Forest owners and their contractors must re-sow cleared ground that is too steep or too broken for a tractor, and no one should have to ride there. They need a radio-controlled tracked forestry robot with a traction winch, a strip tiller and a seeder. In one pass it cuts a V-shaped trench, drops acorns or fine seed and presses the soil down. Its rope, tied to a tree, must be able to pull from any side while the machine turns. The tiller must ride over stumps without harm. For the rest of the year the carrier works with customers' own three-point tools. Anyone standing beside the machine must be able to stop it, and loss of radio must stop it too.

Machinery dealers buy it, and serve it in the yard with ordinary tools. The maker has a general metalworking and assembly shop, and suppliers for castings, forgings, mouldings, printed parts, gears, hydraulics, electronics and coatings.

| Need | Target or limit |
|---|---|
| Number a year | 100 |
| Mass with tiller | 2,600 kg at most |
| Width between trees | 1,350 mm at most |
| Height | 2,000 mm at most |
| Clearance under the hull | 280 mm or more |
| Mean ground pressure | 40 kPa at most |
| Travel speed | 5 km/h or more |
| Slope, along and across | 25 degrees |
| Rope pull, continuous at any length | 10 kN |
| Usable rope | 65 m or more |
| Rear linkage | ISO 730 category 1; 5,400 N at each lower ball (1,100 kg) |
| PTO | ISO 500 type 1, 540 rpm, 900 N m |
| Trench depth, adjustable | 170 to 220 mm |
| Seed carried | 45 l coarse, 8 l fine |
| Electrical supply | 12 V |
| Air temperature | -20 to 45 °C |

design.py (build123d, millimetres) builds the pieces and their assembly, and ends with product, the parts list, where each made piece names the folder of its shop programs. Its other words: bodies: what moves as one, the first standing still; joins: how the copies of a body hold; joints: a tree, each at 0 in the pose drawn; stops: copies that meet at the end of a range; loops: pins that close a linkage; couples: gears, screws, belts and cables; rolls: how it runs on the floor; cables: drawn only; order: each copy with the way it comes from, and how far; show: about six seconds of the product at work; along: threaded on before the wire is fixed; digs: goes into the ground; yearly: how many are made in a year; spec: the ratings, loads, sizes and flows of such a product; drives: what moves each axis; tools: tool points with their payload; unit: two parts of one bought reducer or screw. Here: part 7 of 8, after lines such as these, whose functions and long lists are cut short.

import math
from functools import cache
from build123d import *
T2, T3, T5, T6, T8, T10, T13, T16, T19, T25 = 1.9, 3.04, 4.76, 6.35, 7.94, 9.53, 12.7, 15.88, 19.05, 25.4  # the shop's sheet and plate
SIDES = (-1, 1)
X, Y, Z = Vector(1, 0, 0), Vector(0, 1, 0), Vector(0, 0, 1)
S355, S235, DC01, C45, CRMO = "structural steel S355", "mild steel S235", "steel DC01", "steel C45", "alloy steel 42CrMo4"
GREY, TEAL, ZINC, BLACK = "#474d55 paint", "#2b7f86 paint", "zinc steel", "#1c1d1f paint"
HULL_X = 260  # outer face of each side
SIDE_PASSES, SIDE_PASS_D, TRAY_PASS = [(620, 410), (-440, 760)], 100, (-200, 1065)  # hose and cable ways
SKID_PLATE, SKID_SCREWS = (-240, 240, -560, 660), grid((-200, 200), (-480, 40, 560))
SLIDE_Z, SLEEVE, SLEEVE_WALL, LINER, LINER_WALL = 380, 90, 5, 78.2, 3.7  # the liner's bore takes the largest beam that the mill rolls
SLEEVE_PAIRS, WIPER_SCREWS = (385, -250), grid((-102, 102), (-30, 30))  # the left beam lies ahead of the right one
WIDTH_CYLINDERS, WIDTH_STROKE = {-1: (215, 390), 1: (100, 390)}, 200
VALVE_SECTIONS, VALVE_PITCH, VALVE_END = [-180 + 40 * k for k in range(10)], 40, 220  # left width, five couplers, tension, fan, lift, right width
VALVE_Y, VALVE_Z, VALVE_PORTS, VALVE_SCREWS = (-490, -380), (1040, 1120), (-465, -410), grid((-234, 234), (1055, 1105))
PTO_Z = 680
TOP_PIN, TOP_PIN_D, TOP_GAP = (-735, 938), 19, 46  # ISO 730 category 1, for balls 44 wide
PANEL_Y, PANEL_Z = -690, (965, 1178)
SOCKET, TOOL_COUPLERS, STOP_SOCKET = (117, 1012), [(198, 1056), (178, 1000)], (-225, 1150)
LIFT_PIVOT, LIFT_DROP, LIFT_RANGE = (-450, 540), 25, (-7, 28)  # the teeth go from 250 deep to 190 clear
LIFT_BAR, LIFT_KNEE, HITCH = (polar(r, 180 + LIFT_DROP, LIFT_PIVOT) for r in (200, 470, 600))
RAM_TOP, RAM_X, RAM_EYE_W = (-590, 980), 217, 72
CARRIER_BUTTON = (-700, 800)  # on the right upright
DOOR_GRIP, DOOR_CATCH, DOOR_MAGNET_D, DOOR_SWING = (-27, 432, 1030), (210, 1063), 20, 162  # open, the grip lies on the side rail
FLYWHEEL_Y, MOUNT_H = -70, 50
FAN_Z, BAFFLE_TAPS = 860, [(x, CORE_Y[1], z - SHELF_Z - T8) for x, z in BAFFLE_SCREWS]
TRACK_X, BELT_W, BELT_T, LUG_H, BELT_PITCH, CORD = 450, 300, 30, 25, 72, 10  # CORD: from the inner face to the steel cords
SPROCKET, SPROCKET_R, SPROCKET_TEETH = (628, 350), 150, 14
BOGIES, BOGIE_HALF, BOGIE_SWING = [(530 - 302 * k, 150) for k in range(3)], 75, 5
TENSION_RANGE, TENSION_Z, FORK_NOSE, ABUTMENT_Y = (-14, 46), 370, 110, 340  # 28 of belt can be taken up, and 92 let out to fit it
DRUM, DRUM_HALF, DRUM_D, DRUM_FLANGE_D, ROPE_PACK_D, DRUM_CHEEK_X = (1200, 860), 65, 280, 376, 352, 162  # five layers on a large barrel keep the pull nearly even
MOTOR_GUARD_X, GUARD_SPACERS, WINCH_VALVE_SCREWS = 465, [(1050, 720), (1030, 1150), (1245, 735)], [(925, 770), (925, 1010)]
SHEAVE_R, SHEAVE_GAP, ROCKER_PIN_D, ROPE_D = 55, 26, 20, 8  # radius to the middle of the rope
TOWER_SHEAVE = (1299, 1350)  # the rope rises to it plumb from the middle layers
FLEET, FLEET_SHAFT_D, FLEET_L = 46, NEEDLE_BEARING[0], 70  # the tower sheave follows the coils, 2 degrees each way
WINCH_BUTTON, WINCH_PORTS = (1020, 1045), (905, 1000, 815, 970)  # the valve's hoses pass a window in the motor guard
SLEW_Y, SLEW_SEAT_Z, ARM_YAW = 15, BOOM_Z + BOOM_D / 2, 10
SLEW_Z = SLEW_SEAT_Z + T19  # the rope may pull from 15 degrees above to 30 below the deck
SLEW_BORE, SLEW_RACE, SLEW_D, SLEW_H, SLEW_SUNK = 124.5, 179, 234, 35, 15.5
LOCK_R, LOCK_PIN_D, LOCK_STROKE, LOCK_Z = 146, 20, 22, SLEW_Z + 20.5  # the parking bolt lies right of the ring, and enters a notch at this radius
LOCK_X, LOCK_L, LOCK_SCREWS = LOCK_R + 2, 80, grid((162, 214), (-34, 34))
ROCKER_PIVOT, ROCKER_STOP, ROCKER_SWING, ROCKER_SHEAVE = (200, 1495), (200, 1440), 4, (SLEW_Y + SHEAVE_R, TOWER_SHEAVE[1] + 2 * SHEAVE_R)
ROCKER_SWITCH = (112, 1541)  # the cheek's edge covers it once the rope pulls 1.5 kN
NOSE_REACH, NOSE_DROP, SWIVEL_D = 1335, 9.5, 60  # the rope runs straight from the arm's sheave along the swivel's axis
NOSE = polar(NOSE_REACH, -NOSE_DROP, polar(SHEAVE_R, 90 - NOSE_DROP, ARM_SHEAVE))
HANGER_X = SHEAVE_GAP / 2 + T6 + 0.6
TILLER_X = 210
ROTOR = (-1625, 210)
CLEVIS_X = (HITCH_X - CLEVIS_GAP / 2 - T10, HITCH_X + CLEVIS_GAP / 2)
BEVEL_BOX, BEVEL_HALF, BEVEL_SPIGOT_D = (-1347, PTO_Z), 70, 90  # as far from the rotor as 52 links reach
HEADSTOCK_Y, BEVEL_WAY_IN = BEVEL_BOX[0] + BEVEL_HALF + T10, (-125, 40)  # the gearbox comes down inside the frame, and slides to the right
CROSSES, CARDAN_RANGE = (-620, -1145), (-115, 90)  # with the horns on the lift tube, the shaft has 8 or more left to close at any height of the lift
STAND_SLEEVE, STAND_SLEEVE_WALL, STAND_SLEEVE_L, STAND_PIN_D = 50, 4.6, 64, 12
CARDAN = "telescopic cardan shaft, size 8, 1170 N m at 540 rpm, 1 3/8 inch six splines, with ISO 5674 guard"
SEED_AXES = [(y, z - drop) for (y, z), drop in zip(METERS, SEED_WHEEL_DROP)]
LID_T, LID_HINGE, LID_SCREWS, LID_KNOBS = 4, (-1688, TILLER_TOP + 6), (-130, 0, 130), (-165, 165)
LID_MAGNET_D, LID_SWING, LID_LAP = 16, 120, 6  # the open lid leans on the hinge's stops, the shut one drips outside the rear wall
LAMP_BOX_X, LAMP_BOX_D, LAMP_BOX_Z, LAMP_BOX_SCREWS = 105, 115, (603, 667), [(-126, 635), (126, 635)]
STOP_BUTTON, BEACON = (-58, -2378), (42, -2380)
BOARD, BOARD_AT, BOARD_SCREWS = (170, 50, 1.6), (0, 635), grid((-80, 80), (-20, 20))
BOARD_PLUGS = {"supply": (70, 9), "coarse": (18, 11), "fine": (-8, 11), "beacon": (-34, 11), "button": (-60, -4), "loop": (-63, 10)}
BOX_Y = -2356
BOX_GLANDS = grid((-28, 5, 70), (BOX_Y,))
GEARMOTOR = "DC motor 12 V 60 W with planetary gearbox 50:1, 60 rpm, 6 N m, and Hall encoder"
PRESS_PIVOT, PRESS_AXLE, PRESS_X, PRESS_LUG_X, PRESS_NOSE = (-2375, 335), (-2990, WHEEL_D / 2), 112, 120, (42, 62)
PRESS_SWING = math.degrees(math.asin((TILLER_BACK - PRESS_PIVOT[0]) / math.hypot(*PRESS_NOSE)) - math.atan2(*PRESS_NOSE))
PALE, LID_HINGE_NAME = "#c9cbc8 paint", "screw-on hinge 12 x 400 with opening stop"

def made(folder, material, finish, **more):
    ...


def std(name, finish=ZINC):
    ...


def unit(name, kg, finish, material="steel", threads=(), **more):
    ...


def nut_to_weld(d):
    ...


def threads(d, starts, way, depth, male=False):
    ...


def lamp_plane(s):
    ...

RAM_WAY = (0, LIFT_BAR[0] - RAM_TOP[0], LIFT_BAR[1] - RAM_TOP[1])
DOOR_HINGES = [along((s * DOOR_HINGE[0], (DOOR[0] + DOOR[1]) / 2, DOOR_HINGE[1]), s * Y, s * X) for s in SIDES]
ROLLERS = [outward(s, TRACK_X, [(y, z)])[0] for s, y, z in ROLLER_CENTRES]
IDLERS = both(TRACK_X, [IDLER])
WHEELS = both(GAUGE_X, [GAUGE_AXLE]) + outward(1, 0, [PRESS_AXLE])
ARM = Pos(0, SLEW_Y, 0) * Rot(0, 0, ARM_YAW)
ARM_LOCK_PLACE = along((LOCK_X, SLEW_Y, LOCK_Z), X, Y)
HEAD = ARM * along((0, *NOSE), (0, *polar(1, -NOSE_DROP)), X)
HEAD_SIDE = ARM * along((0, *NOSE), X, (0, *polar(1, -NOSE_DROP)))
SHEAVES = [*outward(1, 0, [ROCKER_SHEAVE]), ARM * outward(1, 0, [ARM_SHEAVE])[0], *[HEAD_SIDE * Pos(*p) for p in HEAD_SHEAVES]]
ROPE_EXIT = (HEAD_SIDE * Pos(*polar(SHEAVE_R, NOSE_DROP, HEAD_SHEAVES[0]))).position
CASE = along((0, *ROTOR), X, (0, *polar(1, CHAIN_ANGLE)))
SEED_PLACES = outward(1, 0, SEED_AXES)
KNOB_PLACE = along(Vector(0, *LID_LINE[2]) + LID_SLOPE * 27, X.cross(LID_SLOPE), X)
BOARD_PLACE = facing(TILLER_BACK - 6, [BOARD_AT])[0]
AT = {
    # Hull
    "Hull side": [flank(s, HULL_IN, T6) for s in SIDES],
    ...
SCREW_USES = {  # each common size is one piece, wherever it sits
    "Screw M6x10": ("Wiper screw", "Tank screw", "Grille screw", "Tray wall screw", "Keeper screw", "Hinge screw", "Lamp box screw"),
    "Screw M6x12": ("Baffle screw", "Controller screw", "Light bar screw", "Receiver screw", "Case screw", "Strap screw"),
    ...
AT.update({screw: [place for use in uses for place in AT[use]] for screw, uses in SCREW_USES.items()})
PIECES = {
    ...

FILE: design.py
    "Cardan inner tube": unit(CARDAN, 3.4, BLACK),
    "Outer shaft guard": unit(CARDAN, 0.5, "black plastic", "HDPE"),
    "Inner shaft guard": unit(CARDAN, 0.5, "black plastic", "HDPE"),
    "Yoke screw": std("ISO4017 M12x60"),
    "Side cover": made("side_cover", DC01, GREY),
    "Side strap": made("side_strap", S235, GREY),
    "Side screw": std("ISO4017 M6x8"),
    "Stand eye": made("stand_eye", S355, GREY),
    "Stand bar": made("stand_bar", S235, PALE),
    "Stand sleeve": made("stand_sleeve", S235, PALE),
    "Stand leg": made("stand_leg", S235, PALE),
    "Stand pin": unit("steel knob 40 with stud M12 x 60", 0.16, ZINC, threads=threads(STAND_PIN_D, [(0, 0, -40)], -Z, 20, True)),
    "Sleeve nut": nut_to_weld(STAND_PIN_D),
    "Stand screw": std("ISO4017 M8x50"),
    "Stand nut": std("ISO7040 M8"),
    "Stand foot": made("stand_foot", S235, PALE),
    "Stand cap": unit("domed weld cap 42", 0.06, PALE),
    # Seeder
    "Rear wall": made("rear_wall", S355, GREY),
    "Wall grommet": unit("edge grommet 54 for 6 mm plate", 0.01, "black rubber", "rubber EPDM"),
    "Type plate": unit("blank self-adhesive type plate 114 x 60", 0.015, "aluminium", "aluminium"),
    "Coarse hopper": made("coarse_hopper", DC01, GREY),
    "Funnel plate": made("funnel_plate", DC01, GREY),
    "Fine hopper floor": made("fine_hopper_floor", DC01, GREY),
    "Top cover": made("top_cover", S235, GREY),
    "Coarse metering housing": made("coarse_metering_housing", "PA12", "#55585c plastic"),
    "Metering housing": made("metering_housing", "PA12", "#55585c plastic"),
    "Seed brush": unit("strip brush 7 x 26, soft nylon bristles, 50 long", 0.005, "black plastic", "PA6"),
    "Coarse seed brush": unit("strip brush 7 x 34, soft nylon bristles, 55 long", 0.007, "black plastic", "PA6"),
    "Coarse seed wheel": made("coarse_seed_wheel", "acetal (POM)", "white plastic"),
    "Seed finger": unit("polyurethane round cord 8, 85 Shore A, cut to 50", 0.003, "#2f8a4a plastic", "TPU"),
    "Fine seed wheel": made("fine_seed_wheel", "acetal (POM)", "white plastic"),
    "Seed wheel screw": std("ISO4026 M6x20"),
    "Seed gearmotor": unit(GEARMOTOR, 1.5, BLACK),
    "Seed shaft": unit(GEARMOTOR, 0.1, "steel"),
    "Metering screw": std("TAPPING 4.8x16"),
    "Covering shoe": made("covering_shoe", S355, GREY),
    "Hose plate": made("hose_plate", S235, GREY),
    "Shoe screw": std("ISO4017 M8x16"),
    "Hopper lid": made("hopper_lid", "PC", "#aab0bd plastic"),
    "Lid strike": made("lid_strike", DC01, ZINC),
    "Catch rail": made("catch_rail", DC01, GREY),
    "Lid magnet": unit("flanged pot magnet 16 x 7, 90 N", 0.01, ZINC),
    "Lid hinge pin": unit(LID_HINGE_NAME, 0.15, GREY),
    "Lid hinge leaf": unit(LID_HINGE_NAME, 0.3, GREY),
    "Lid screw": std("ISO4017 M6x16"),
    "Lid nut": std("ISO7040 M6"),
    "Lid knob": unit("mushroom knob 40, M6", 0.03, "black plastic", "PA6", threads(6, [(0, 0, 0)], Z, 15)),
    "Lamp box": made("lamp_box", DC01, GREY),
    "Lamp box top": made("lamp_box_top", S235, GREY),
    "Lamp box bottom": made("lamp_box_bottom", S235, GREY),
    "Lamp box washer": std("ISO7089 M6"),
    "Lamp box gasket": unit("self-adhesive EPDM foam gasket, 2.4 thick", 0.003, "black rubber", "foam"),
    "Beacon": unit("amber LED beacon 12 V 9 W, M20 stem", 0.25, "#ff9a1f plastic", "PC", threads(20, [(0, 0, 0)], -Z, 12, True)),
    "Stop button": unit("emergency stop button, two break contacts, 12 V 6 A, M20", 0.08, "#d0302a plastic", "PA6",
        threads(20, [(0, 0, 0)], -Z, 12, True)),
    "Cable gland": unit("cable gland M20", 0.02, "black plastic", "PA6", threads(20, [(0, 0, 0)], -Z, 9, True)),
    "Seeder board": made("seeder_board", "FR4", "green"),
    "Board spacer": unit("spacer sleeve 3.2 x 6 x 6", 0.001, "white plastic", "PA6"),
    "Board screw": std("ISO7045 M3x12"),
    # Ground wheels
    "Tyre": unit("solid rubber press-on tyre 340 x 80 - 250", 4.2, "#4b443f rubber", "rubber"),
    "Wheel rim": made("wheel_rim", S355, GREY),
    "Wheel disc": made("wheel_disc", S355, GREY),
    "Wheel hub": made("wheel_hub", S355, GREY),
    "Wheel axle": made("wheel_axle", C45, ZINC),
    "Wheel spacer": unit("ground spacer ring 20 x 28 x 4", 0.009, ZINC),
    "Gauge pad": made("gauge_pad", S355, GREY),
    "Gauge plate": made("gauge_plate", S355, GREY),
    "Left gauge fork": made("left_gauge_fork", S355, GREY),
    "Right gauge fork": made("right_gauge_fork", S355, GREY),
    "Gauge washer": std("ISO7089 M12"),
    "Press foot": made("press_foot", S355, GREY),
    "Press foot nut": nut_to_weld(10),
    "Press lug": made("press_lug", S355, GREY),
    "Left press arm": made("left_press_arm", S355, GREY),
    "Right press arm": made("right_press_arm", S355, GREY),
    "Press arm tube": made("press_arm_tube", S355, GREY),
    "Press arm pin": made("press_arm_pin", C45, ZINC),
    "Press arm screw": std("ISO4017 M16x30"),
    **{screw: std(screw.replace("Screw", "ISO4017")) for screw in SCREW_USES},
}


# ---- Names of copies
def copy_names(name):
    """The copies of a piece, or those of a common screw that serve one use."""
    piece, uses = next((entry for entry in SCREW_USES.items() if name in entry[1]), (name, [name]))
    before = sum(len(AT[use]) for use in uses[:uses.index(name)])
    return [f"{piece}-{before + k + 1}" for k in range(len(AT[name]))]


def every(*names):
    """The copies of pieces; a name that ends in a number is one copy."""
    return [copy for name in names for copy in (copy_names(name) if name in AT else [name])]


def share(k, count, *names):
    """The k-th of so many equal shares of each piece's copies."""
    return [copy for name in names for copy in every(name)[k * len(AT[name]) // count:(k + 1) * len(AT[name]) // count]]


def some(name, start, end=None):
    return every(name)[start:end]


def way_of(copy, local=Z):
    name, number = copy.rsplit("-", 1)
    plane = Plane(AT[name][int(number) - 1])
    return plane.from_local_coords(local) - plane.origin


def numbers(vector):
    return [round(v, 5) + 0.0 for v in Vector(vector)]


# ---- Bodies and joints
HANDS = ("left", "right")
HUBS = every("Track roller", "Rear roller", "Idler hub", "Wheel hub")
AXLES = every("Roller axle", "Rear roller axle", "Idler axle", "Wheel axle")
RUNNER_PLACES = ROLLERS + IDLERS + WHEELS
RUNNERS = [  # each roller and wheel, and the body that carries its axle
    *[(f"{hand} roller {k + 1}", f"{hand} bogie {k // 2 + 1}") for hand in HANDS for k in range(6)],
    *[(f"{hand} {wheel}", f"{hand} {carrier}") for wheel, carrier in (("upper roller", "fork"), ("rear roller", "track frame"), ("idler", "fork"))
        for hand in HANDS],
    ("left gauge wheel", "tiller"), ("right gauge wheel", "tiller"), ("press wheel", "press arm")]
TRACK_WELDMENT = ("Track inner plate", "Slide beam", "Track rib", "Rod plate", "Beam web", "Frame post", "Bogie post", "Bogie stop", "Tension abutment")
TILLER_WELDMENT = ("Left tiller side", "Right tiller side", "Rotor hood", "Headstock", "Mast lug", "Cross beam", "Beam cap", "Clevis plate",
    "Stand eye", "Rear wall", "Coarse hopper", "Fine hopper floor", "Top cover", "Gauge pad", "Case rim", "Case flange", "Case skid",
    "Headstock rib", "Yoke guard", "Funnel plate", "Catch rail", "Bearing nut", "Press foot nut", "Stand sleeve-2")


def of_runner(k, name):
    """A runner's two bearing rings or axle screws; the idlers have large ones, and the rollers bring their own bushes."""
    if k < len(ROLLERS):
        return some("Roller screw", 2 * k, 2 * k + 2) if name == "Axle screw" else []
    name, k = (f"Large {name.lower()}", k - 16) if "idler" in RUNNERS[k][0] else (name, k - 18)
    return some(name, 2 * k, 2 * k + 2)


def spacers(k):
    """The two rings between a wheel's bearings and its fork."""
    return [] if k < len(ROLLERS) else every("Idler spacer", "Wheel spacer")[2 * (k - len(ROLLERS)):2 * (k - len(ROLLERS) + 1)]


def sheave_rings(k):
    return [f"Sheave bearing {side} ring-{k + 1}" for side in ("inner", "outer")]


def sheave_axle(k):
    return [f"{name}-{k + 1}" for name in ("Sheave pin", "Sheave screw", "Sheave nut")] + sheave_rings(k)[:1]


def flange_bearing(k):
    """What stands and what turns."""
    return share(k, 3, "Flange bearing housing", "Flange bearing screw"), share(k, 3, "Flange bearing insert", "Bearing set screw")


BODIES, JOINTS = {"hull": []}, []


def joint(name, kind, on, at, axis, copies, **more):
    """A joint, and the body of the same name that it moves."""
    BODIES[name] = every(*copies)
    JOINTS.append({"name": name, "type": kind, "on": on, "moves": name, "at": numbers(at), "axis": numbers(axis), **more})


for k, (s, hand) in enumerate(zip(SIDES, HANDS)):
    x, track = s * TRACK_X, f"{hand} track frame"
    joint(track, "slide", "hull", (s * HULL_X, SLEEVE_PAIRS[0] - s * SLEEVE / 2, SLIDE_Z), s * X, range=[0, WIDTH_STROKE], copies=share(
        k, 2, *TRACK_WELDMENT, "Tension screw", "Track outer plate", "Outer bogie stop", "Post bolt", "Collar bolt", "Tensioner cover",
        "Idler cover", "Track cover screw", "Plate screw", "Travel motor", "Travel motor screw", "Wear pad", "Tension cylinder barrel",
        "Width cylinder rod", "Width rod screw", "Rod washer", "Rod sleeve", "Rubber track"))
    joint(f"{hand} sprocket", "hinge", track, (x, *SPROCKET), -X, share(k, 2, "Travel hub", "Sprocket", "Sprocket screw"))
    joint(f"{hand} fork", "slide", track, (x, FORK_NOSE, TENSION_Z), Y,
        share(k, 2, "Fork plate", "Fork bridge", "Tension cylinder rod", "Fork screw"), range=list(TENSION_RANGE))
    for b, pivot in enumerate(BOGIES):
        joint(f"{hand} bogie {b + 1}", "hinge", track, (x, *pivot), X, share(3 * k + b, 6, "Bogie plate", "Bogie bush"),
            range=[-BOGIE_SWING, BOGIE_SWING], holds_by="load")
    joint(f"{hand} door", "hinge", "hull", DOOR_HINGES[k].position, s * Y, share(k, 2, "Pod door", "Door grip", "Door hinge leaf"),
        range=[0, DOOR_SWING], holds_by="hand")
    joint(f"{hand} lift barrel", "hinge", "hull", (s * RAM_X, *RAM_TOP), X, share(k, 2, "Lift cylinder barrel"))
    joint(f"{hand} lift rod", "slide", f"{hand} lift barrel", (s * RAM_X, *RAM_TOP), Vector(RAM_WAY).normalized(),
        share(k, 2, "Lift cylinder rod"), range=[-105, 25])
joint("lift", "hinge", "hull", (0, *LIFT_PIVOT), -X,
    ["Lift arm", "Lift tube", *some("Tube cap", 2), "Hitch eye", "Hitch ball", "Lift pin", "Cylinder spacer-1", *some("Pin washer", 0, 4),
        *some("Pin screw", 0, 4)], range=list(LIFT_RANGE))
joint("fan", "hinge", "hull", (0, 700, FAN_Z), Y, ["Fan"])
joint("winch", "hinge", "hull", (0, *DRUM), X, ["Drum barrel", "Drum flange", "Drum shaft", "Rope pack", "Rope clamp", "Rope clamp screw", "Winch output",
    *flange_bearing(0)[1]])
joint("rocker", "hinge", "hull", (0, *ROCKER_PIVOT), -X, ["Rocker cheek", "Rocker lever", "Rocker weight", "Weight plate", "Rope guard", "Rope guard screw",
    "Rope guard nut", *sheave_axle(0)],
    range=[0, ROCKER_SWING], holds_by="load")
joint("rope arm", "hinge", "hull", (0, SLEW_Y, SLEW_Z), Z,
    ["Slewing outer ring", *some("Slewing screw", 12), "Slewing bolt", "Arm base", "Arm side", "Arm belly", "Arm back strip", "Arm sheave lug",
        "Nose plate", "Swivel spigot", "Swivel circlip", "Lock plate", "Slewing nut", *sheave_axle(1)],
    holds_by=["Arm lock pin-1", "Lock plate-1"], after={"arm lock": LOCK_STROKE})
joint("arm lock", "slide", "hull", ARM_LOCK_PLACE.position, X, ["Arm lock pin"], range=[0, LOCK_STROKE])
joint("entry head", "hinge", "rope arm", HEAD.position, Plane(HEAD).z_dir,
    ["Head plate", "Swivel sleeve", "Swivel bush", "Head cheek", *sheave_axle(2), *sheave_axle(3)], holds_by="load")
joint("sheave 1", "turn-slide", "hull", (0, *TOWER_SHEAVE), X, ["Fleet sheave", "Fleet bearing"], range=[-FLEET, FLEET], holds_by="load")
for k, carrier in enumerate(("rocker", "rope arm", "entry head", "entry head")):
    joint(f"sheave {k + 2}", "hinge", carrier, SHEAVES[k].position, Plane(SHEAVES[k]).z_dir, [f"Sheave-{k + 1}", sheave_rings(k)[1]])
joint("rope", "cord", "entry head", ROPE_EXIT, -Z, ["Rope hook"], range=[-100, 800])
joint("tiller", "hinge", "lift", (0, *HITCH), X, [
    *TILLER_WELDMENT, "Hitch pin", "Hitch nut", "Top link pin-2", "Top link nut-2", "Tie bar", "Stop rod", "Tie screw", *some("Pin washer", 6, 8),
    *flange_bearing(1)[0], *flange_bearing(2)[0],
    "Bevel gearbox", "Gearbox screw", "Gearbox flange screw", "Roller chain", "Chain tensioner", "Tensioner screw", "Case lid",
    "Case seal", "Bearing gasket", "Side plug", "Plug nut", "Case plug", "Type plate",
    "Case screw", "Side cover", "Side strap", "Side screw", "Strap screw", "Wall grommet", "Coarse seed brush", "Seed brush", "Lid magnet", "Lamp box washer",
    "Lamp box gasket", "Gauge washer", "Stand bar", "Stand sleeve-1", "Stand leg", "Stand foot",
    "Stand cap", "Stand pin", "Sleeve nut", "Stand screw", "Stand nut", "Coarse metering housing", "Metering housing",
    "Seed gearmotor", "Metering screw", "Covering shoe", "Hose plate", "Shoe screw",
    "Lid hinge pin", "Hinge screw", "Lamp box", "Lamp box top", "Lamp box bottom", "Lamp box screw",
    "Beacon", "Stop button-1", "Cable gland", "Seeder board", "Board spacer", "Board screw", "Gauge plate", "Left gauge fork",
    "Right gauge fork", "Gauge screw", "Press foot", "Press foot screw", "Press lug", "Press arm pin", "Press arm screw"])
joint("top link", "hinge", "hull", (0, *TOP_PIN), X, ["Top link chain"])
joint("pto", "hinge", "hull", (0, CROSSES[0], PTO_Z), Y, ["PTO stub", "Cardan yoke-1", "Yoke screw-1"])
joint("crankshaft", "hinge", "hull", (0, FLYWHEEL_Y, PTO_Z), Y, ["Flywheel", "Gearbox input"])
joint("front cross", "hinge", "pto", (0, CROSSES[0], PTO_Z), X, ["Cardan cross-1"])
joint("outer tube", "hinge", "front cross", (0, CROSSES[0], PTO_Z), Z, ["Cardan outer tube"])
joint("inner tube", "slide", "outer tube", (0, sum(CROSSES) / 2, PTO_Z), -Y, ["Cardan inner tube"], range=list(CARDAN_RANGE))
for half, y in zip(("outer", "inner"), CROSSES):
    joint(f"{half} guard", "hinge", f"{half} tube", (0, y, PTO_Z), -Y, [f"{half.capitalize()} shaft guard"])
joint("rear cross", "hinge", "inner tube", (0, CROSSES[1], PTO_Z), Z, ["Cardan cross-2"])
joint("bevel input", "hinge", "tiller", (0, *BEVEL_BOX), Y, ["Bevel input shaft", "Cardan yoke-2", "Yoke screw-2"])
joint("bevel output", "hinge", "tiller", (0, *BEVEL_BOX), X, ["Bevel output shaft", "Chain pinion", "Chain wheel screw-1"])
joint("rotor", "hinge", "tiller", (0, *ROTOR), X,
    ["Rotor tube", "Rotor flange", "Rotor drive stub", "Rotor end stub", "Stub screw", "Rotor star", "Tooth holder", "Carbide tooth", "Tooth nut", "Chain wheel",
        "Chain wheel screw-2", *flange_bearing(1)[1], *flange_bearing(2)[1]])
for k, kind in enumerate(("Coarse", "Fine")):
    joint(f"{kind.lower()} seed wheel", "hinge", "tiller", SEED_PLACES[k].position, X,
        [f"{kind} seed wheel", *share(k, 2, "Seed shaft", "Seed wheel screw"), *([] if k else ["Seed finger"])])
joint("lid", "hinge", "tiller", (0, *LID_HINGE), -X, ["Hopper lid", "Lid strike", "Lid hinge leaf", "Lid screw", "Lid nut", "Lid knob"],
    range=[0, LID_SWING], holds_by="hand")
joint("press arm", "hinge", "tiller", (0, *PRESS_PIVOT), -X, ["Left press arm", "Right press arm", "Press arm tube"],
    range=[-PRESS_SWING, PRESS_SWING], holds_by="load", after={"lift": LIFT_RANGE[1]})
for k, (name, carrier) in enumerate(RUNNERS):
    rim = share(k - 16, 2, "Idler disc", "Idler screw") if "idler" in name else share(k - 18, 3, "Tyre", "Wheel rim",
        "Wheel disc") if "wheel" in name else []
    joint(name, "hinge", carrier, RUNNER_PLACES[k].position, -X, [HUBS[k], *of_runner(k, "Bearing outer ring"), *rim])
    BODIES[carrier] += [AXLES[k], *of_runner(k, "Bearing inner ring"), *spacers(k), *of_runner(k, "Axle screw")]


# ---- Joins
def pairs(kind, first, *others):
    """Joins the copies of one piece to those of others, in step with each other."""
    a, found = every(first), []
    for b in map(every, others):
        count = max(len(a), len(b))
        found += [[a[k * len(a) // count], b[k * len(b) // count], kind] for k in range(count)]
    return found


def weld(first, *others):
    return pairs("weld", first, *others)


FLOOR_PADS, SIDE_PADS = some("Skid pad", 0, len(SKID_SCREWS)), some("Skid pad", len(SKID_SCREWS))
# Welds are MAG fillets with a throat of 0.7 times the thinner wall, made before coating; sleeves and slide beams are set in matching jigs.
# All screws go in with medium thread lock, except in plastics and on the exhaust.
JOINS = [
    *weld("Hull side", "Hull floor", "Front wall", "Bulkhead", "Engine bearer", "Cooler shelf", "Top link beam", "Coupler panel", "Lift boss",
        "Cylinder pad", "Hood nut", *every("Beam sleeve")),
    *weld("Hull floor", *FLOOR_PADS), *weld("Hull side-1", *SIDE_PADS[:2]), *weld("Hull side-2", *SIDE_PADS[2:]),
    *weld("Coupler panel", "Coupler rib"), *weld("Bulkhead", "Valve nut"), *weld("Hull side-1", "Eye nut"), *weld("Front wall", "Winch nut"),
    *weld("Tailpipe", "Tailpipe flange", "Tailpipe elbow"),
    *pairs("snap", "Hull side", "Side grommet"), *pairs("snap", "Bulkhead", "Bulkhead grommet"), *pairs("snap", "Rear wall", "Wall grommet"),
    *weld("Hull floor", "Bulkhead"), *weld("Top link beam", "Top link lug", "Tail lug"), *weld("Bulkhead", "PTO shield"),
    *pairs("press", "Lift boss", "Lift bush"),
    *weld("Hull side-1", "Left pod floor", "Left upright"), *weld("Left pod floor", "Side rail-1"),
    *weld("Hull side-2", "Right pod floor", "Right upright"), *weld("Right pod floor", "Side rail-2"),
    *weld("Lift tube", "Lift arm", "Hitch eye", *some("Tube cap", 2)), *weld("Hitch eye", "Hitch ball"),
    *weld("Oil tank top", "Oil tank bottom", "Tank end-1", "Tank end-2", "Filler neck-1"),
    *weld("Oil tank bottom", "Tank end-1", "Tank end-2", "Suction port", *some("Tank port", 0, 4)),
    *weld("Fuel tank top", "Fuel tank bottom", "Tank end-3", "Tank end-4", "Filler neck-2"),
    *weld("Fuel tank bottom", "Tank end-3", "Tank end-4", *some("Tank port", 4)),
    *weld("Left pod skin", "Pod cleat-1", "Pod cleat-2", "Door hinge pin-1"),
    *weld("Right pod skin", "Pod cleat-3", "Pod cleat-4", "Door hinge pin-2"), *weld("Pod door", "Door grip", "Door hinge leaf"),
    *pairs("glue", "Left pod skin", "Door magnet-1"), *pairs("glue", "Right pod skin", "Door magnet-2"),
    *[join for k, hand in enumerate(HANDS) for join in pairs("press", f"{hand.capitalize()} pod skin", *share(k, 2, "Grille nut", "Lamp nut"))],
    *weld("Left tray floor", "Tray wall-1"), *weld("Right tray floor", "Tray wall-2"), *weld("Tray wall", "Tray trim"),
    *pairs("press", "Tray wall", "Tray wall nut"),
    *weld("Hood cheek", "Hood top", "Hood tube", "Hood post", "Hood beam"), *weld("Hood post", "Hood beam", "Hood post sleeve"),
    *pairs("snap", "Hood top", "Grommet"), *weld("Hood top", "Exhaust cowl", "Frame seat"), *weld("Hood cheek", "Frame seat"),
    *pairs("press", "Hood top", "Light bar nut"),
    *weld("Front hatch", "Hatch handle-1"), *weld("Rear hatch", "Hatch handle-2"),
    *weld("Track inner plate", *TRACK_WELDMENT[1:]), *weld("Slide beam", "Beam web"),
    *[join for k, rib in enumerate(every("Track rib")) for join in weld(rib, *share(k // 2, 2, "Beam web"))],
    *weld("Track outer plate", "Outer bogie stop"), *weld("Fork bridge", "Fork plate"),
    *[[hub, ring, "press"] for k, hub in enumerate(HUBS) for ring in of_runner(k, "Bearing outer ring")],
    *[[pin, ring, "press"] for k, pin in enumerate(AXLES) for ring in of_runner(k, "Bearing inner ring")],
    *[[f"{name}-{k + 1}", ring, "press"] for k in range(len(SHEAVES)) for name, ring in zip(("Sheave pin", "Sheave"), sheave_rings(k))],
    *weld("Tower beam", "Winch side", "Tower lug"), *weld("Winch back plate", "Winch side", "Winch floor", "Drum cheek"),
    *weld("Winch floor", "Winch side", "Drum cheek"), *weld("Tower cap", "Winch side", "Tower lug"), *weld("Winch side-1", "Outrigger"),
    *weld("Drum flange", "Drum barrel", "Drum shaft"), *pairs("linked", "Drum barrel", "Rope pack"), *pairs("press", "Fleet sheave", "Fleet bearing"),
    *weld("Guard tube", "Guard foot", "Guard saddle", "Guard end plate", "Boom pad"), *weld("Cross member", "Guard saddle", "Guard bracket", "Boom prop"),
    *weld("Guard post", "Guard end plate", "Guard post sleeve"),
    *weld("Boom tube", "Boom pad", "Slewing plate"),
    *weld("Boom tube-1", "Tube cap-1"), *weld("Boom tube-2", "Tube cap-2", "Stay", "Receiver plate", "Rocker hanger"),
    *weld("Slewing plate", "Rocker hanger", "Slewing rib", "Boom prop"), *weld("Arm base", "Lock plate"),
    *weld("Slewing rib-1", "Boom tube"), *weld("Slewing rib-2", "Boom tube"),
    *weld("Rocker lever", "Rocker cheek", "Rocker weight"), *weld("Rocker weight", "Weight plate"),
    *weld("Arm side", "Arm base", "Arm belly", "Arm back strip", "Nose plate"), *weld("Arm sheave lug", "Arm base", "Arm belly", "Arm back strip"),
    *weld("Nose plate", "Swivel spigot"), *weld("Head plate", "Swivel sleeve", "Head cheek"), *weld("Swivel sleeve", "Head cheek"),
    *pairs("press", "Swivel sleeve", "Swivel bush"), *pairs("snap", "Swivel spigot", "Swivel circlip"),
    *[join for side in TILLER_WELDMENT[:2] for join in weld(side, "Rotor hood", "Headstock", "Cross beam", "Rear wall", "Coarse hopper",
        "Fine hopper floor", "Top cover", "Catch rail")],
    *weld("Headstock", "Mast lug", "Headstock rib", "Yoke guard"), *weld("Coarse hopper", "Funnel plate", "Fine hopper floor"),
    *weld("Cross beam", "Clevis plate", "Beam cap"), *weld("Left tiller side", "Stand eye", "Gauge pad-1", *some("Bearing nut", 0, 4)),

    *weld("Right tiller side", "Gauge pad-2", "Case rim", *some("Bearing nut", 4)), *weld("Case rim", "Case flange", "Case skid"),
    *pairs("glue", "Coarse metering housing", "Coarse seed brush"), *pairs("press", "Coarse seed wheel", "Seed finger"),
    *pairs("glue", "Metering housing", "Seed brush"), *pairs("glue", "Catch rail", "Lid magnet"), *pairs("glue", "Rear wall", "Lamp box gasket"),
    *weld("Rear wall", "Fine hopper floor", "Press foot nut"), *weld("Press foot", "Press lug"), *weld("Rotor star", "Rotor tube", "Tooth holder"),
    *weld("Rotor tube", "Rotor flange"), *weld("Case lid", "Plug nut"),
    *pairs("glue", "Rear wall", "Type plate"),
    *weld("Stand foot", "Stand leg", "Stand cap"), *weld("Stand bar", "Stand sleeve-1"), *weld("Cross beam", "Stand sleeve-2"),
    *weld("Stand sleeve", "Sleeve nut"), *weld("Covering shoe", "Hose plate"), *weld("Lamp box", "Lamp box top", "Lamp box bottom"),
    *weld("Wheel disc", "Wheel rim", "Wheel hub"), *pairs("press", "Wheel rim", "Tyre"),
    *weld("Gauge plate-1", "Left gauge fork"), *weld("Gauge plate-2", "Right gauge fork"),
    *weld("Press arm tube", "Left press arm", "Right press arm"),
    *pairs("linked", "Tail lug", "Chain tail"), *pairs("glue", "Light bar", "Light bar lens"),  # the lenses come bonded in
]


# ---- Order of assembly
def start(*names):
    return [{"put": every(*names)}]


def put(way, travel, *names):
    """One copy after the other."""
    return [{"put": [copy], "from": numbers(way), "travel": travel} for copy in every(*names)]


def together(way, travel, *names):
    return [{"put": every(*names), "from": numbers(way), "travel": travel}]


def moved(path, *names):
    return [{"put": every(*names), "path": [numbers(move) for move in path]}]


def sideways(travel, *names):
    """Each from its own side of the vehicle."""
    return [step for k, s in enumerate(SIDES) for step in put(s * X, travel, *share(k, 2, *names))]


def axial(travel, *names, local=Z):
    """Screws and the like, each along its own axis."""
    ways = {}
    for copy in every(*names):
        ways.setdefault(tuple(numbers(way_of(copy, local))), []).append(copy)
    return [step for way, copies in ways.items() for step in together(way, travel, *copies)]


def wound(*names):
    return [{"put": [copy], "in_place": "wound"} for copy in every(*names)]


def group(name, *steps):
    return [{"group": name, "steps": [step for part in steps for step in part]}]


def fit(name, way, travel, *steps):
    """Builds a group aside, and puts it in."""
    return group(name, *steps) + put(way, travel, f"@{name}")


def runner(k, way, travel, *first):
    """A roller as it is bought, or a wheel with its axle and two bearings."""
    if k < len(ROLLERS):
        return together(way, travel, HUBS[k], AXLES[k])
    z, bearings = way_of(AXLES[k]), list(zip(of_runner(k, "Bearing inner ring"), of_runner(k, "Bearing outer ring")))
    return fit(RUNNERS[k][0], way, travel, start(HUBS[k]), *first, together(-z, 40, *bearings[0]), put(z, 220, AXLES[k]),
        together(z, 60, *bearings[1]), axial(15, *spacers(k)))


def axle_screws(k):
    return of_runner(k, "Axle screw")


def ground_wheel(k, way):
    rim, disc_, tyre = share(k, 3, "Wheel rim", "Wheel disc", "Tyre")
    return runner(18 + k, way, 400, put(X, 80, disc_), put(X, 120, rim, tyre)) + axial(30, *axle_screws(18 + k))


def sheave(k, way, travel):
    pin, screw, nut, _ = sheave_axle(k)
    return fit(f"sheave {k + 2}", way, travel, start(f"Sheave-{k + 1}"), axial(30, *sheave_rings(k)), axial(30, pin, local=-Z)) + axial(60,
        screw) + axial(20, nut)


def bearing_unit(k, travel):
    return axial(travel, *share(k, 3, "Flange bearing housing", "Flange bearing insert")) + axial(40,
        *share(k, 3, "Flange bearing screw", "Bearing set screw"))


def track_unit(k):
    out, hand = SIDES[k] * X, HANDS[k]

    def own(*names):
        return share(k, 2, *names)

    def bogie(b):
        (inner, outer, bush), rollers = share(3 * k + b, 6, "Bogie plate", "Bogie bush"), (6 * k + 2 * b, 6 * k + 2 * b + 1)
        return fit(f"{hand} bogie {b + 1}", out, 260, start(inner), put(out, 220, bush), *[runner(r, out, 60) for r in rollers],
            *[axial(30, axle_screws(r)[0]) for r in rollers])

    return [
        *put(out, 20, own("Rod washer")[0]),
        *fit(f"{hand} track frame", out, 700, start(*own("Track inner plate")), put(-out, 80, *own(*TRACK_WELDMENT[1:5])),
            together(out, 50, *own(*TRACK_WELDMENT[5:])),
             together(out, 120, *own("Travel motor", "Travel hub")), axial(30, *own("Travel motor screw")),
             runner(14 + k, out, 60), axial(30, axle_screws(14 + k)[0])),
        *put(out, 250, *own("Rod sleeve"), own("Rod washer")[1]), *axial(250, *own("Width rod screw")), *put(out, 250, own("Wear pad")[0]),
        *fit(f"{hand} fork", out, 260, start(*own("Fork bridge")), put(-out, 40, own("Fork plate")[0]), put(out, 40, own("Fork plate")[1]),
            runner(12 + k, Z, 150),
             runner(16 + k, -Y, 350, axial(50, *own("Idler disc")), axial(30, *own("Idler screw"))),
             axial(30, *axle_screws(12 + k), *axle_screws(16 + k))),
        *moved([Z * 130, out * 300], *own("Tension cylinder barrel", "Tension cylinder rod")), *axial(45, *own("Fork screw")),
        *axial(35, *own("Tension screw")),
        *put(out, 60, own("Wear pad")[1]), *[step for b in range(3) for step in bogie(b)], *put(out, 150, *own("Sprocket")),
        *axial(40, *own("Sprocket screw")),
        *together(out, 40, *own("Bogie plate")[1::2]), *axial(30, *[axle_screws(6 * k + r)[1] for r in range(6)]),
        *fit(f"{hand} outer plate", out, 80, start(*own("Track outer plate")), together(-out, 20, *own("Outer bogie stop"))),
        *axial(40, *own("Post bolt", "Collar bolt"), axle_screws(14 + k)[1]),
        *together(out, 60, *own("Tensioner cover", "Idler cover")), *axial(30, *own("Track cover screw", "Plate screw")),
        *wound(*own("Rubber track"))]  # the endless belt is levered on with the idler drawn back


def pod(k, content):
    out, hand = SIDES[k] * X, HANDS[k]

    def own(*names):
        return share(k, 2, *names)

    manifold = [*put(Z, 50, "Accumulator manifold"), *axial(20, *some("Tray screw", 6)), *axial(30, "Accumulator")] if k == 0 else []
    ports = some("Tank port", 4) if k else [*some("Tank port", 0, 4), "Suction port"]
    return [
        *fit(f"{content.lower()} tank", Z, 560, start(f"{content} tank bottom"), axial(20, *ports), put(Z + out, 100, f"{content} tank top"),
            put(-Y, 60, own("Tank end")[0]), put(Y, 60, own("Tank end")[1]), put(Z, 40, *own("Filler neck"))),
        *axial(20, *own("Tank screw")), *(together(X, 320, "Controller", "Fuse box") + axial(25, "Controller screw") if k else []),
        *fit(f"{hand} pod", Z, 560, start(f"{hand.capitalize()} pod skin"), axial(10, *own("Grille nut", "Lamp nut")),
            together(-out, 340, *own("Pod cleat")),
             fit(f"{hand} door", out, 60, start(*own("Pod door")), put(out, 40, *own("Door grip")),
                 together(out, 40, *own("Door hinge pin", "Door hinge leaf"))),
             put(-out, 30, *own("Door magnet")), put(out, 30, *own("Grille")), axial(20, *own("Grille screw")), axial(60, *own("Work lamp")),
             axial(20, *own("Lamp screw"))),
        *axial(45, *own("Pod screw")),
        *fit(f"{hand} tray", Z, 250, start(f"{hand.capitalize()} tray floor"), put(Z, 50, *own("Tray wall", "Tray trim")),
            axial(15, *own("Tray wall nut", "Tray wall screw")), manifold),
        *axial(130, *some("Tray screw", 3 * k, 3 * k + 3), *own("Tray pad screw")), *put(Z, 120, *own("Filler cap"))]


def metering_unit(k, kind):
    housing, brush = ("Metering housing", "Seed brush") if k else ("Coarse metering housing", "Coarse seed brush")
    (motor, shaft, grub), screws, name = share(k, 2, "Seed gearmotor", "Seed shaft", "Seed wheel screw"), every("Metering screw"), kind.lower()
    return [*group(f"{name} metering unit", start(housing), put(Z, 40, brush),
            fit(f"{name} seed drive", X, 130, start(motor, shaft), put(-X, 60, f"{kind} seed wheel"), axial(55, grub)),
            axial(25, *screws[4 * k:4 * k + 4]), [] if k else axial(60, "Seed finger")),
        *moved([Z * -450] if k else [Z * -8, Y * -40, Z * -450], f"@{name} metering unit"),
        *axial(420, *(screws[12:] if k else screws[8:12]))]


ARM_X_WAY, HEAD_WAY, HEAD_UP = Plane(ARM).x_dir, Plane(HEAD).z_dir, Plane(HEAD_SIDE).y_dir
ORDER = [
    # Hull
    *start("Hull floor"), *axial(15, *FLOOR_PADS), *sideways(60, "Hull side"), *put(-X, 30, *SIDE_PADS[:2]), *put(X, 30, *SIDE_PADS[2:]),
    *put(Z, 900, "Cylinder pad", "Bulkhead", "Engine bearer", "Cooler shelf", "Top link beam", "Top link lug", "Coupler panel", "Front wall"),
    *put(-Y, 40, "Coupler rib", "Tail lug", "PTO shield"),
    *sideways(600, "Beam sleeve"), *sideways(80, "Lift boss"), *put(-X, 60, "Left pod floor", "Side rail-1"),
    *put(X, 60, "Right pod floor", "Side rail-2"), *put(Z, 550, "Left upright", "Right upright"),
    *axial(15, "Valve nut", "Hood nut", "Winch nut"), *moved([X * 2, Y * 40], "Eye nut"), *sideways(80, "Lift bush"),
    *axial(15, "Side grommet", "Bulkhead grommet"),
    *put(-Z, 40, "Skid plate"), *axial(35, "Skid screw", "Ball pin"), *axial(30, "Ball nut"),
    # Rear lift and couplers
    *fit("lift frame", -Y, 600, start("Lift tube"), sideways(140, "Lift arm", "Hitch eye", "Hitch ball"), axial(20, *some("Tube cap", 2))),
    *put(X, 600, "Lift pin-1"),
    *put(0.35 * Z - Y, 600, "Cylinder spacer-1"),
    *[step for k in (0, 1) for step in together(-Vector(RAM_WAY).normalized(), 800, *share(k, 2, "Lift cylinder barrel", "Lift cylinder rod"))],
    *put(-Vector(RAM_WAY).normalized(), 800, "Cylinder spacer-2"), *put(X, 600, "Lift pin-2", "Cylinder pin"), *axial(30, *some("Pin washer", 0, 4)),
    *put(Z, 250, "Pin washer-5"), *axial(80, "Pin washer-6"),
    *axial(30, *some("Pin screw", 0, 4)), *moved([X * -26, Z * 250], "Pin screw-5"), *axial(90, "Pin screw-6"),
    *axial(30, "Yellow coupler", "Green coupler", "Blue coupler", "Red coupler", "White coupler", "Tool coupler",
        "Implement socket", "Stop socket"), *axial(45, "Stop button-2"),
    # Power pack
    *axial(700, "Engine mount"),
    *group("power pack", start("Engine", "Flywheel"), together(-Y, 80, "PTO gearbox", "PTO stub", "Gearbox input"), axial(40, "Bell screw"),
        axial(40, "Travel pump", "Tool pump"), *[moved([Y * -45, s * X * 300], *share(k, 2, "Pump screw")) for k, s in enumerate(SIDES)],
        put(Z, 40, "Air filter"), axial(25, *some("Unit screw", 0, 2))),
    *moved([Y * 120, Z * 800], "@power pack"), *axial(40, "Engine screw"), *put(Z, 250, "Valve bank"), *moved([Y * 130, Z * 250], "Valve screw"),
    *fit("cooler", Z, 650, start("Cooler", "Fan"), put(Y, 60, "Cooler baffle"), axial(20, "Baffle screw")),
    *axial(25, *some("Unit screw", 2, 5)), *put(Z, 250, "Return filter"), *axial(20, "Return filter screw"),
    *put(-Y - 0.35 * Z, 300, "Apron", "Apron strip"), *axial(25, "Apron screw"),
    *together(-Y, 420, "Cardan yoke", "Cardan cross", "Cardan outer tube", "Cardan inner tube", "Outer shaft guard", "Inner shaft guard"),
    *moved([Z * -110, X * 120, Z * 700], "Yoke screw-1"),
    *together(Z, 560, "Battery", "Exhaust filter"), *axial(25, "Foot screw"),
    *fit("tailpipe", Z, 350, start("Tailpipe"), put(-Z, 20, "Tailpipe flange"), put(Z, 20, "Tailpipe elbow")), *axial(20, "Tailpipe screw"),
    # Tracks, pods and hood
    *together(-X, 330, "Width cylinder barrel-1", "Width cylinder rod-1"), *together(X, 330, "Width cylinder barrel-2", "Width cylinder rod-2"),
    *axial(40, "Width cylinder screw"), *together(X, 600, "Slide shim"), *put(X, 600, "Slide liner"),
    *axial(20, "Wiper plate"), *axial(20, "Wiper screw"),
    *track_unit(0), *track_unit(1), *pod(0, "Oil"), *pod(1, "Fuel"), *axial(20, "Upright screw"),
    *fit("hood", Z, 300, start("Hood top"), axial(10, "Light bar nut"), put(-Y, 60, "Hood tube"),
        sideways(60, "Hood cheek", "Hood beam", "Hood post"), axial(60, "Hood post sleeve"), put(Z, 60, "Exhaust cowl", "Frame seat"),
        axial(20, "Grommet"), together(Z, 100, "Light bar", "Light bar lens"), axial(20, "Light bar screw")),
    *axial(25, "Hood screw"),
    *[step for k, name in enumerate(("Front hatch", "Rear hatch")) for step in fit(name.lower(), Z, 40, start(name), put(Z, 20, f"Hatch handle-{k + 1}"))],
    *axial(20, "Hatch knob"),
    # Winch, guard frame and rope arm
    *fit("winch", Y, 100, start("Winch back plate"), put(Y, 60, "Winch floor", "Drum cheek"), sideways(60, "Winch side"), put(Z, 60, "Tower cap"),
        put(Y, 200, "Tower beam", "Tower lug"), put(-X, 60, "Outrigger"),
         fit("sheave 1", Y, 150, start("Fleet sheave"), axial(30, "Fleet bearing")), put(X, 200, "Fleet shaft"), axial(20, *some("Pin washer", 8)),
         axial(30, *some("Guard screw", 8)),
         fit("drum", Y, 480, start("Drum barrel"), put(-X, 40, "Drum flange-1"), put(X, 500, "Drum shaft"), put(X, 120, "Drum flange-2"),
             put(X, 40, "Rope clamp"), axial(30, "Rope clamp screw"), wound("Rope pack")),
         together(-X, 200, "Winch motor", "Winch output"), axial(200, "Winch motor screw"), bearing_unit(0, 200), put(-X, 40, "Guard spacer"),
         axial(30, *some("Guard screw", 0, 3)),
         put(-X, 40, "Motor guard"), axial(30, *some("Guard screw", 3, 6)), put(-X, 40, "Winch valve"), axial(25, "Winch valve screw"),
         axial(45, "Stop button-3")),
    *axial(35, "Winch screw"),
    *fit("guard frame", Z, 900, start("Guard tube"), put(-Z, 40, "Guard foot"), put(X, 40, "Cross member", "Guard saddle"),
        put(-Z, 40, "Guard bracket"), put(-Y, 40, "Guard end plate"),
        put(X, 120, "Guard post"), axial(80, "Guard post sleeve"), put(Z, 60, "Boom pad", "Boom tube"), put(X, 220, "Slewing rib"),
        put(Z, 60, "Boom prop", "Slewing plate"), axial(20, *some("Tube cap", 0, 2)), put(Y, 60, "Stay"),
         put(-Y, 40, "Receiver plate"), put(X, 250, "Radio receiver"), axial(20, "Receiver screw"), moved([Z * -35, Y * -20, Z * -200], "Rocker hanger"),
         fit("rope arm", Z, 60, start("Arm base"), put(-Z, 40, "Lock plate"), put(Z, 60, "Arm sheave lug"),
             put(-Z, 80, "Arm belly"), put(-ARM_X_WAY, 80, "Arm side-1"), put(ARM_X_WAY, 80, "Arm side-2"),
             put(Z, 200, "Arm back strip"),
             put(HEAD_WAY, 100, "Nose plate", "Swivel spigot"), sheave(1, Z, 160),
             together(-Z, 40, "Slewing inner ring", "Slewing outer ring"), axial(55, *some("Slewing screw", 12), "Slewing bolt"), axial(20, "Slewing nut"),
             fit("entry head", HEAD_WAY, 120, start("Head plate"), put(HEAD_WAY, 40, "Swivel sleeve"), axial(35, "Swivel bush"),
                put(HEAD_WAY, 130, "Head cheek"), sheave(2, -HEAD_UP, 260),
                 sheave(3, -HEAD_UP, 260)),
             moved([HEAD_WAY * 9, ARM_X_WAY * 100], "Swivel circlip")),
         axial(40, *some("Slewing screw", 0, 12)), axial(60, "Arm lock body", "Arm lock pin"), axial(30, "Arm lock screw"),
         group("rocker", start("Rocker lever"), sideways(40, "Rocker cheek"), put(-Y, 40, "Rocker weight", "Weight plate"), sheave(0, Z, 160),
            put(-Z, 80, "Rope guard"), axial(55, "Rope guard screw"), axial(20, "Rope guard nut"), put(X, 60, "Rocker pin")),
         moved([Y * -20, Z * -200], "@rocker"), axial(85, "Rocker screw", "Load pin"),
         axial(30, *some("Sheave nut", 4), "Load pin nut"), put(-X, 40, "Load pin keeper"), axial(20, "Keeper screw"),
        moved([X * -8, Z * -200], "Rocker switch")),
    *axial(30, *some("Guard screw", 6, 8)), *axial(40, "Bracket screw"), *axial(55, "Stay screw"), *moved([Z * -20, Y * 300], "Stay nut"),
    *axial(150, "Eye bolt"), *put(Y, 200, "Rope hook"),
    # Tiller and seeder
    *fit("tiller", -Y, 400, start("Rotor hood"), put(Z, 400, "Headstock"), put(Y, 80, "Mast lug", "Yoke guard"), put(Z, 40, "Headstock rib"),
        put(X, 450, "Coarse hopper", "Fine hopper floor"), put(Z, 400, "Funnel plate"),
         fit("rear wall", -Y, 40, start("Rear wall"), axial(15, "Press foot nut")), put(Z, 60, "Top cover", "Catch rail"),
         fit("left side", -X, 60, start("Left tiller side"), put(-X, 60, "Stand eye", "Gauge pad-1"), axial(15, *some("Bearing nut", 0, 4))),
         fit("right side", X, 60, start("Right tiller side"), put(X, 60, "Gauge pad-2", "Case rim", "Case flange"), put(-Z, 80, "Case skid"),
             axial(15, *some("Bearing nut", 4))), put(Y, 150, "Cross beam"), sideways(110, "Clevis plate"), sideways(20, "Beam cap"),
         fit("right stand sleeve", Z, 100, start("Stand sleeve-2"), axial(15, "Sleeve nut-2")),
         axial(15, "Wall grommet"), moved([Plane(KNOB_PLACE).z_dir * -12, Y * 60, Z * 250], "Lid magnet"),
         moved([X * BEVEL_WAY_IN[0], Z * BEVEL_WAY_IN[1], Y * -140, Z * 300], "Bevel gearbox", "Bevel input shaft", "Bevel output shaft"),
         axial(35, "Gearbox screw", "Gearbox flange screw"),
         moved([Y * 60, Z * 120], "Tie bar"), put(-Y, 80, "Stop rod"), axial(20, *some("Pin washer", 6, 8)), axial(40, "Tie screw"),
         fit("rotor", -Z, 600, start("Rotor star"), put(X, 300, "Rotor tube"), axial(30, "Rotor flange"),
             axial(150, "Tooth holder", local=Y), axial(40, "Carbide tooth"), axial(25, "Tooth nut")),
         axial(100, "Rotor drive stub", "Rotor end stub"), axial(80, "Stub screw"), bearing_unit(1, 100), put(X, 140, "Bearing gasket"), bearing_unit(2, 150),
         moved([Plane(CASE).y_dir * 20, X * 130], "Chain tensioner"), axial(25, "Tensioner screw"),
         together(X, 90, "Chain pinion", "Chain wheel"), axial(25, "Chain wheel screw"), wound("Roller chain"),
         put(X, 20, "Case seal"), fit("case lid", X, 20, start("Case lid"), axial(15, "Plug nut")), axial(30, "Case screw", "Case plug", "Side plug"),
         metering_unit(0, "Coarse"), metering_unit(1, "Fine"), fit("shoe", -Z, 350, start("Covering shoe"), put(Y, 40, "Hose plate")),
         axial(25, "Shoe screw"),
         sideways(30, "Side cover"), put(-X, 30, "Side strap"), axial(25, "Side screw", "Strap screw"),
         put(-Y, 20, "Type plate"),
         fit("lid", Z, 60, start("Hopper lid"), together(Z, 30, "Lid hinge pin", "Lid hinge leaf"), axial(20, "Lid strike", local=-Z),
             axial(25, "Lid screw"), axial(20, "Lid nut", "Lid knob")), axial(20, "Hinge screw"),
         axial(20, "Board spacer"), axial(20, "Seeder board"), axial(20, "Board screw", "Lamp box gasket", "Lamp box washer"),
         fit("lamp box", -Y, 120, start("Lamp box"), put(Z, 30, "Lamp box top"), put(-Z, 30, "Lamp box bottom"),
             axial(45, "Beacon", "Stop button-1", "Cable gland")), axial(20, "Lamp box screw"),
         *[fit(f"{hand} gauge fork", s * X, 60, start(f"Gauge plate-{k + 1}"), put(s * X, 40, f"{hand.capitalize()} gauge fork"),
             ground_wheel(k, -Y - Z)) for k, (s, hand) in enumerate(zip(SIDES, HANDS))], axial(10, "Gauge washer"), axial(30, "Gauge screw"),
         *[fit(f"{hand} press bracket", -Y, 60, start(f"Press foot-{k + 1}"), put(-Y, 40, f"Press lug-{k + 1}")) for k, hand in enumerate(HANDS)],
         axial(25, "Press foot screw"),
         fit("press arm", -Y, 150, start("Press arm tube"), put(-X, 60, "Left press arm"), put(X, 60, "Right press arm"),
             put(X, 260, "Press arm pin"), ground_wheel(2, -Y)), axial(45, "Press arm screw"),
         fit("stand bracket", -way_of("Stand bar-1"), 260, start("Stand bar"), put(-X, 60, "Stand sleeve-1"), axial(15, "Sleeve nut-1")),
         axial(60, "Stand screw"), axial(20, "Stand nut"),
         *[fit(f"{hand} stand", way_of(f"Stand leg-{k + 1}"), 420, start(f"Stand leg-{k + 1}"), axial(30, f"Stand foot-{k + 1}"),
             axial(30, f"Stand cap-{k + 1}")) for k, hand in enumerate(HANDS)], axial(65, "Stand pin")),
    *moved([Z * -110, Y * 120, X * -500], "Yoke screw-2"), *moved([X * 230, Z * -250], "Hitch pin-1"), *moved([X * -230, Z * -250], "Hitch pin-2"),
    *axial(40, "Hitch nut"),
    *moved([Z * 60, (Z - Y) * 300], "Top link chain"),
    *moved([X * -100, Z * 60, (Z - Y) * 300], "Top link pin"), *moved([X * 40, Z * 60, (Z - Y) * 300], "Top link nut"),
    {"put": every("Chain tail"), "in_place": "threaded"},
]


# ---- Cables, hoses and rope
def cable(d, finish, *runs, r=None):
    """Each run is a body and the corners of the way on it; between two runs the cable hangs free."""
    through = []
    for body, *corners in runs:
        points = [Vector(p) for p in corners]
        ways = [(b - a).normalized() for a, b in zip(points, points[1:])]
        stops = [(points[0], ways[0])]
        for p, u, v in zip(points[1:], ways, ways[1:]):
            back = (r or 3.3 * d) * math.tan(math.radians(u.get_angle(v) / 2))
            stops += [(p - u * back, u), (p + v * back, v)]
        stops.append((points[-1], ways[-1]))
        through += [[body, numbers(p), numbers(way)] for k, (p, way) in enumerate(stops) if not k or (p - stops[k - 1][0]).dot(way) > 1]
    return {"d": d, "finish": finish, "through": through}


def hose(d, *runs):
    return cable(d, "black rubber", *runs)


def loom(lane, *corners, then=(), d=6):
    """From the controller's plug through the service window, and on along the hull's right wall."""
    y, z = 234 + 5.7 * lane, 853 - 7 * lane
    return cable(d, "black plastic", ("hull", (308, y, 915), (308, y, z), (WALL, y, z), (WALL, corners[0][1], z), *corners), *then)


def lamp_lead(s):
    return [lamp_plane(s).from_local_coords((0, 0, z)) for z in (-62, -34)]


def to_track(k, y, z, *corners):
    """The run on a track frame, which starts inside the hull and moves along when the frame slides out."""
    s = SIDES[k]
    return (f"{HANDS[k]} track frame", (s * 90, y, z), *[(s * x, v, w) for x, v, w in corners])


def from_valve(k, port, aside=0):
    """Up from a work port of the valve bank's k-th section."""
    return [(VALVE_SECTIONS[k] + aside, VALVE_PORTS[port], z) for z in (VALVE_Z[1], VALVE_LANES[port])]


def from_manifold(k):
    """Down through the left tray, side by side."""
    y, z = -195 - 12 * k, 1135 + 20 * k
    return (-340, -150, z), (-340, y, z), (-340, y, TRAY_PASS[1])


def on_arm(y, z):
    return (ARM * Pos(0, y, z)).position


def on_head(u, v):
    return (HEAD_SIDE * Pos(u, v)).position


def to_plug(name):
    x, z = BOARD_AT[0] + BOARD_PLUGS[name][0], BOARD_AT[1] + BOARD_PLUGS[name][1]
    return (x, BOX_Y, z), (x, BOARD_PLACE.position.Y - BOARD[2] - 1, z)


WALL, FLOOR_LANE, VALVE_LANES = 247, 462, (1155, 1170)  # cable lanes along the right wall, under the engine bearers and over the valve bank
KEEPER_X, VALVE_BACK, TAIL_FACE = CLEVIS_X[1] + T10 + 6, -MOTOR_GUARD_X - T6, DRUM_HALF + T10 + ROPE_D / 2
RED, TILLER_LANE = "red plastic", TILLER_X + 8
ROPE_TOP = NOSE[1] + NOSE[0] * math.tan(math.radians(NOSE_DROP))
ROPE_LEAN = 3  # from the full drum to the tower sheave
# Supply rails
#   12 V, 95 A: alternator and 74 Ah battery, through the isolator and fuses of the fuse box; 25 mm2 to the starter, the earth strap to the engine block.
#   12 V, 40 A: fuse box to the controller, whose safety relay switches every coil output.
#   12 V, 25 A: controller to the implement socket and on to the seeder board, which makes its own 5 V, 0.1 A.
#   12 V, 15 A: controller to the valve bank, four cores with the CAN bus; its ten actuators have their own drivers.
#   Travel motors: the travel pump's four coils, PWM 3 A each. Two more coils on it send charge pressure down the brake and the shift lines;
#     without current the spring brakes close. Speed encoders and tension sensors come back on the track looms.
#   Width, tension and lift cylinders, fan motor, couplers: the valve bank's sections. Width and lift sensors and the fan's encoder have a loom each.
#   Winch motor: the tool pump's two coils and its selector, which feeds the winch or the tool couplers. The winch valve's two coils open the brake and set the pressure
#     so that the load pin under the rocker never reads more than 11 kN, on any layer, nor more than the cap for arm angle, track width and tilt; the drum's encoder, on the valve's loom, stops the rope at three turns.
#   PTO: the clutch coil, 3 A, and the speed encoder; the clutch opens when the lift passes 15 degrees.
#   Engine: its own controller, on the CAN bus with the receiver and the seeder board.
#   Seed motors, 5 A each and 10 A at peak, and the beacon: the seeder board's three low-side switches; the Hall encoders share the motors' cables.
#   Work lamps, light bar and the accumulator manifold's coil: three switched outputs, 3 A. The slack-rope switch, the load pin, the slewing ring's encoder and the arm lock's switch
#     report through the receiver; the winch pulls only while the lock is out.
# Stop circuit: the break contacts of the buttons on carrier, winch and seeder and the receiver's stop relay lie in series with the safety relay's coil; with no implement,
#   the stop socket's cap bridges the seeder's button.
#   When the relay drops, the pumps centre, the brakes close, the PTO clutch opens, the socket goes dead and the engine stops. The winch's brake closes
#   through its throttle within half a second; until then the winch valve's relief holds the rope.
# Hoses wear spiral guards and looms run in conduit where they pass an edge without a grommet; these and the hose fittings aren't drawn
CABLES = [
    # Supply
    cable(12, RED, ("hull", (446, 470, 843), (215, 470, 843), (215, 470, 650), (185, 400, 650), (185, 330, 650))),
    cable(10, RED, ("hull", (455, 470, 851), (455, 470, 950), (325, 470, 950))),
    cable(12, "black plastic", ("hull", (455, 241, 843), (455, 195, 843), (130, 195, 843))),
    cable(10, "black plastic", ("hull", (455, 250, 851), (455, 250, 990), (380, 430, 990), (325, 430, 990))),
    cable(8, RED, ("hull", (190, 435, 820), (190, 492, 820), (295, 492, 820), (295, 492, 905))),
    cable(6, RED, ("hull", (285, 405, 985), (285, 355, 985))), cable(6, "black plastic", ("hull", (285, 405, 960), (285, 355, 960))),
    # Looms from the controller
    loom(0, (WALL, -470, 1188), (150, -515, 1188), (150, -515, 1262), (150, -538, 1262)),
    loom(1, (WALL, -490, 1145), (165, -490, 1145), (165, -630, 1145), (117, -630, 1012), (117, -674, 1012), d=8),
    loom(2, (WALL, -320, 1086), (VALVE_SECTIONS[-1] + VALVE_PITCH / 2 - 1, -320, 1086), d=8),
    loom(3, (WALL, -274, 1000), (-25, -274, 1000), (-25, -274, 963)),
    loom(4, (WALL, -310, 945), (200, -310, 945)),
    loom(5, (WALL, 100, 1200), (-200, 100, 1200), (-200, 100, 1369)),
    loom(9, (-400, -420, 790), (-400, -420, 940), *lamp_lead(-1)),
    loom(7, (120, -490, 804), (120, -545, 810), then=[("right lift barrel", (150, -600, 835), (155, -600, 835))]),
    loom(8, (WALL, -300, 680), (95, -300, 680)),
    loom(6, (130, 150, 811)),
    loom(10, (WALL, 620, 1160), (-125, 620, 1160), (-125, 1085, 1160), (-400, 1085, 1122), (-400, 1140, 930), (-497, 1140, 930), (-497, 1100, 950),
        (-497, 1065, 950)),
    loom(11, (WALL, 625, 860), (45, 625, 860)),
    loom(12, (WALL, 680, 565), (-220, 680, 565), (-220, 620, 565), (-90, 620, 565), then=[to_track(0, 620, 372, (300, 620, 372))]),
    loom(13, (WALL, 620, 565), (90, 620, 565), then=[to_track(1, 620, 372, (300, 620, 372))]),
    loom(14, (WALL, -78, 475), (125, -78, 475), (125, 100, 475), (125, 100, 420)),
    loom(15, (WALL, -90, 445), (-125, -90, 445), (-125, 215, 445), (-125, 215, 420)),
    cable(6, "black plastic", ("hull", (322, 290, 932), (530, 290, 932), (530, -405, 932), *lamp_lead(1))),
    loom(17, (WALL, -290, 1065), (-222, -290, 1065), (-222, -181, 1065), (-340, -181, 1065), (-340, -181, 1112), (-445, -150, 1112),
        (-445, 110, 1112), (-445, 110, 1235), (-417, 110, 1235)),
    cable(5, "black plastic", ("hull", (-HANGER_X - T6 - 42, *ROCKER_SWITCH), (-105, *ROCKER_SWITCH), (-105, ROCKER_SWITCH[0], 1450),
        (-140, ROCKER_SWITCH[0], 1450))),
    cable(5, "black plastic", ("hull", (-HANGER_X - T6 - 36, *ROCKER_PIVOT), (-95, *ROCKER_PIVOT), (-95, 100, 1475), (-140, 100, 1475))),
    cable(5, "black plastic", ("hull", (LOCK_X + LOCK_L / 2, SLEW_Y - 20, LOCK_Z + 6), (LOCK_X + LOCK_L / 2, -70, LOCK_Z + 6), (LOCK_X + LOCK_L / 2, -70, 1538),
        (-105, -70, 1538), (-105, 80, 1490), (-140, 80, 1490))),
    cable(3, "black plastic", ("hull", (-SLEW_RACE / 2, SLEW_Y, SLEW_Z + 2.5), (-125, SLEW_Y, SLEW_Z + 2.5), (-125, SLEW_Y, 1465), (-125, 70, 1465),
        (-140, 70, 1465))),  # the ring's encoder; it leaves under the outer ring
    # Stop circuit: to the socket for the implement's button, to the carrier's button, and from the winch valve's plug to the winch's button
    loom(16, (WALL, -440, 1195), (-185, -440, 1195), (-185, -580, 1165), (STOP_SOCKET[0], -640, STOP_SOCKET[1]),
        (STOP_SOCKET[0], PANEL_Y + 16, STOP_SOCKET[1])),
    loom(18, (288, -440, 727), (288, -580, 727), (288, -650, CARRIER_BUTTON[1]), (288, CARRIER_BUTTON[0] + 8.5, CARRIER_BUTTON[1])),
    cable(5, "black plastic", ("hull", (-445, WINCH_BUTTON[0], WINCH_BUTTON[1] - 8.5), (-445, WINCH_BUTTON[0], 990), (-445, 990, 912), (VALVE_BACK, 990, 912))),
    # Tiller and seeder, on two plugs
    cable(6, "black plastic", ("hull", (STOP_SOCKET[0], PANEL_Y - 40, STOP_SOCKET[1]), (STOP_SOCKET[0], PANEL_Y - 65, STOP_SOCKET[1])),
          ("tiller", (-60, -1330, 880), (-60, -1480, 880), (TILLER_LANE, -1560, 880), (TILLER_LANE, -1680, 750), (TILLER_LANE, BOX_Y, 565),
              (BOX_GLANDS[0][0], BOX_Y, 530), (*BOX_GLANDS[0], 620), *to_plug("loop"))),
    cable(8, "black plastic", ("hull", (SOCKET[0], PANEL_Y - 45, SOCKET[1]), (SOCKET[0], PANEL_Y - 70, SOCKET[1])),
          ("tiller", (150, -1330, 890), (150, -1500, 890), (TILLER_LANE, -1600, 890), (TILLER_LANE, -1690, 765), (TILLER_LANE, BOX_Y, 580),
              (BOX_GLANDS[2][0], BOX_Y, 540), *to_plug("supply"))),
    *[cable(4.5, "black plastic", ("tiller", *to_plug(plug)[::-1], (x, BOX_Y, 615), (x, BOX_Y, 478 + 8 * k), (x, -2296, 478 + 8 * k),
        (188, -2296, 478 + 8 * k), *([(188, y, z), (165, y, z)] if k else [(180, y - 70, z), (180, y - 29, z)])))
      for k, (plug, x, (y, z)) in enumerate(zip(("coarse", "fine"), (BOX_GLANDS[1][0] + 2.4, BOX_GLANDS[1][0] - 2.4), SEED_AXES))],
    cable(3, RED, ("tiller", (*BEACON, LAMP_BOX_Z[1] - 7), (*BEACON, 640), *to_plug("beacon"))),
    cable(3, RED, ("tiller", (*STOP_BUTTON, LAMP_BOX_Z[1] - 31), (*STOP_BUTTON, 618), *to_plug("button"))),
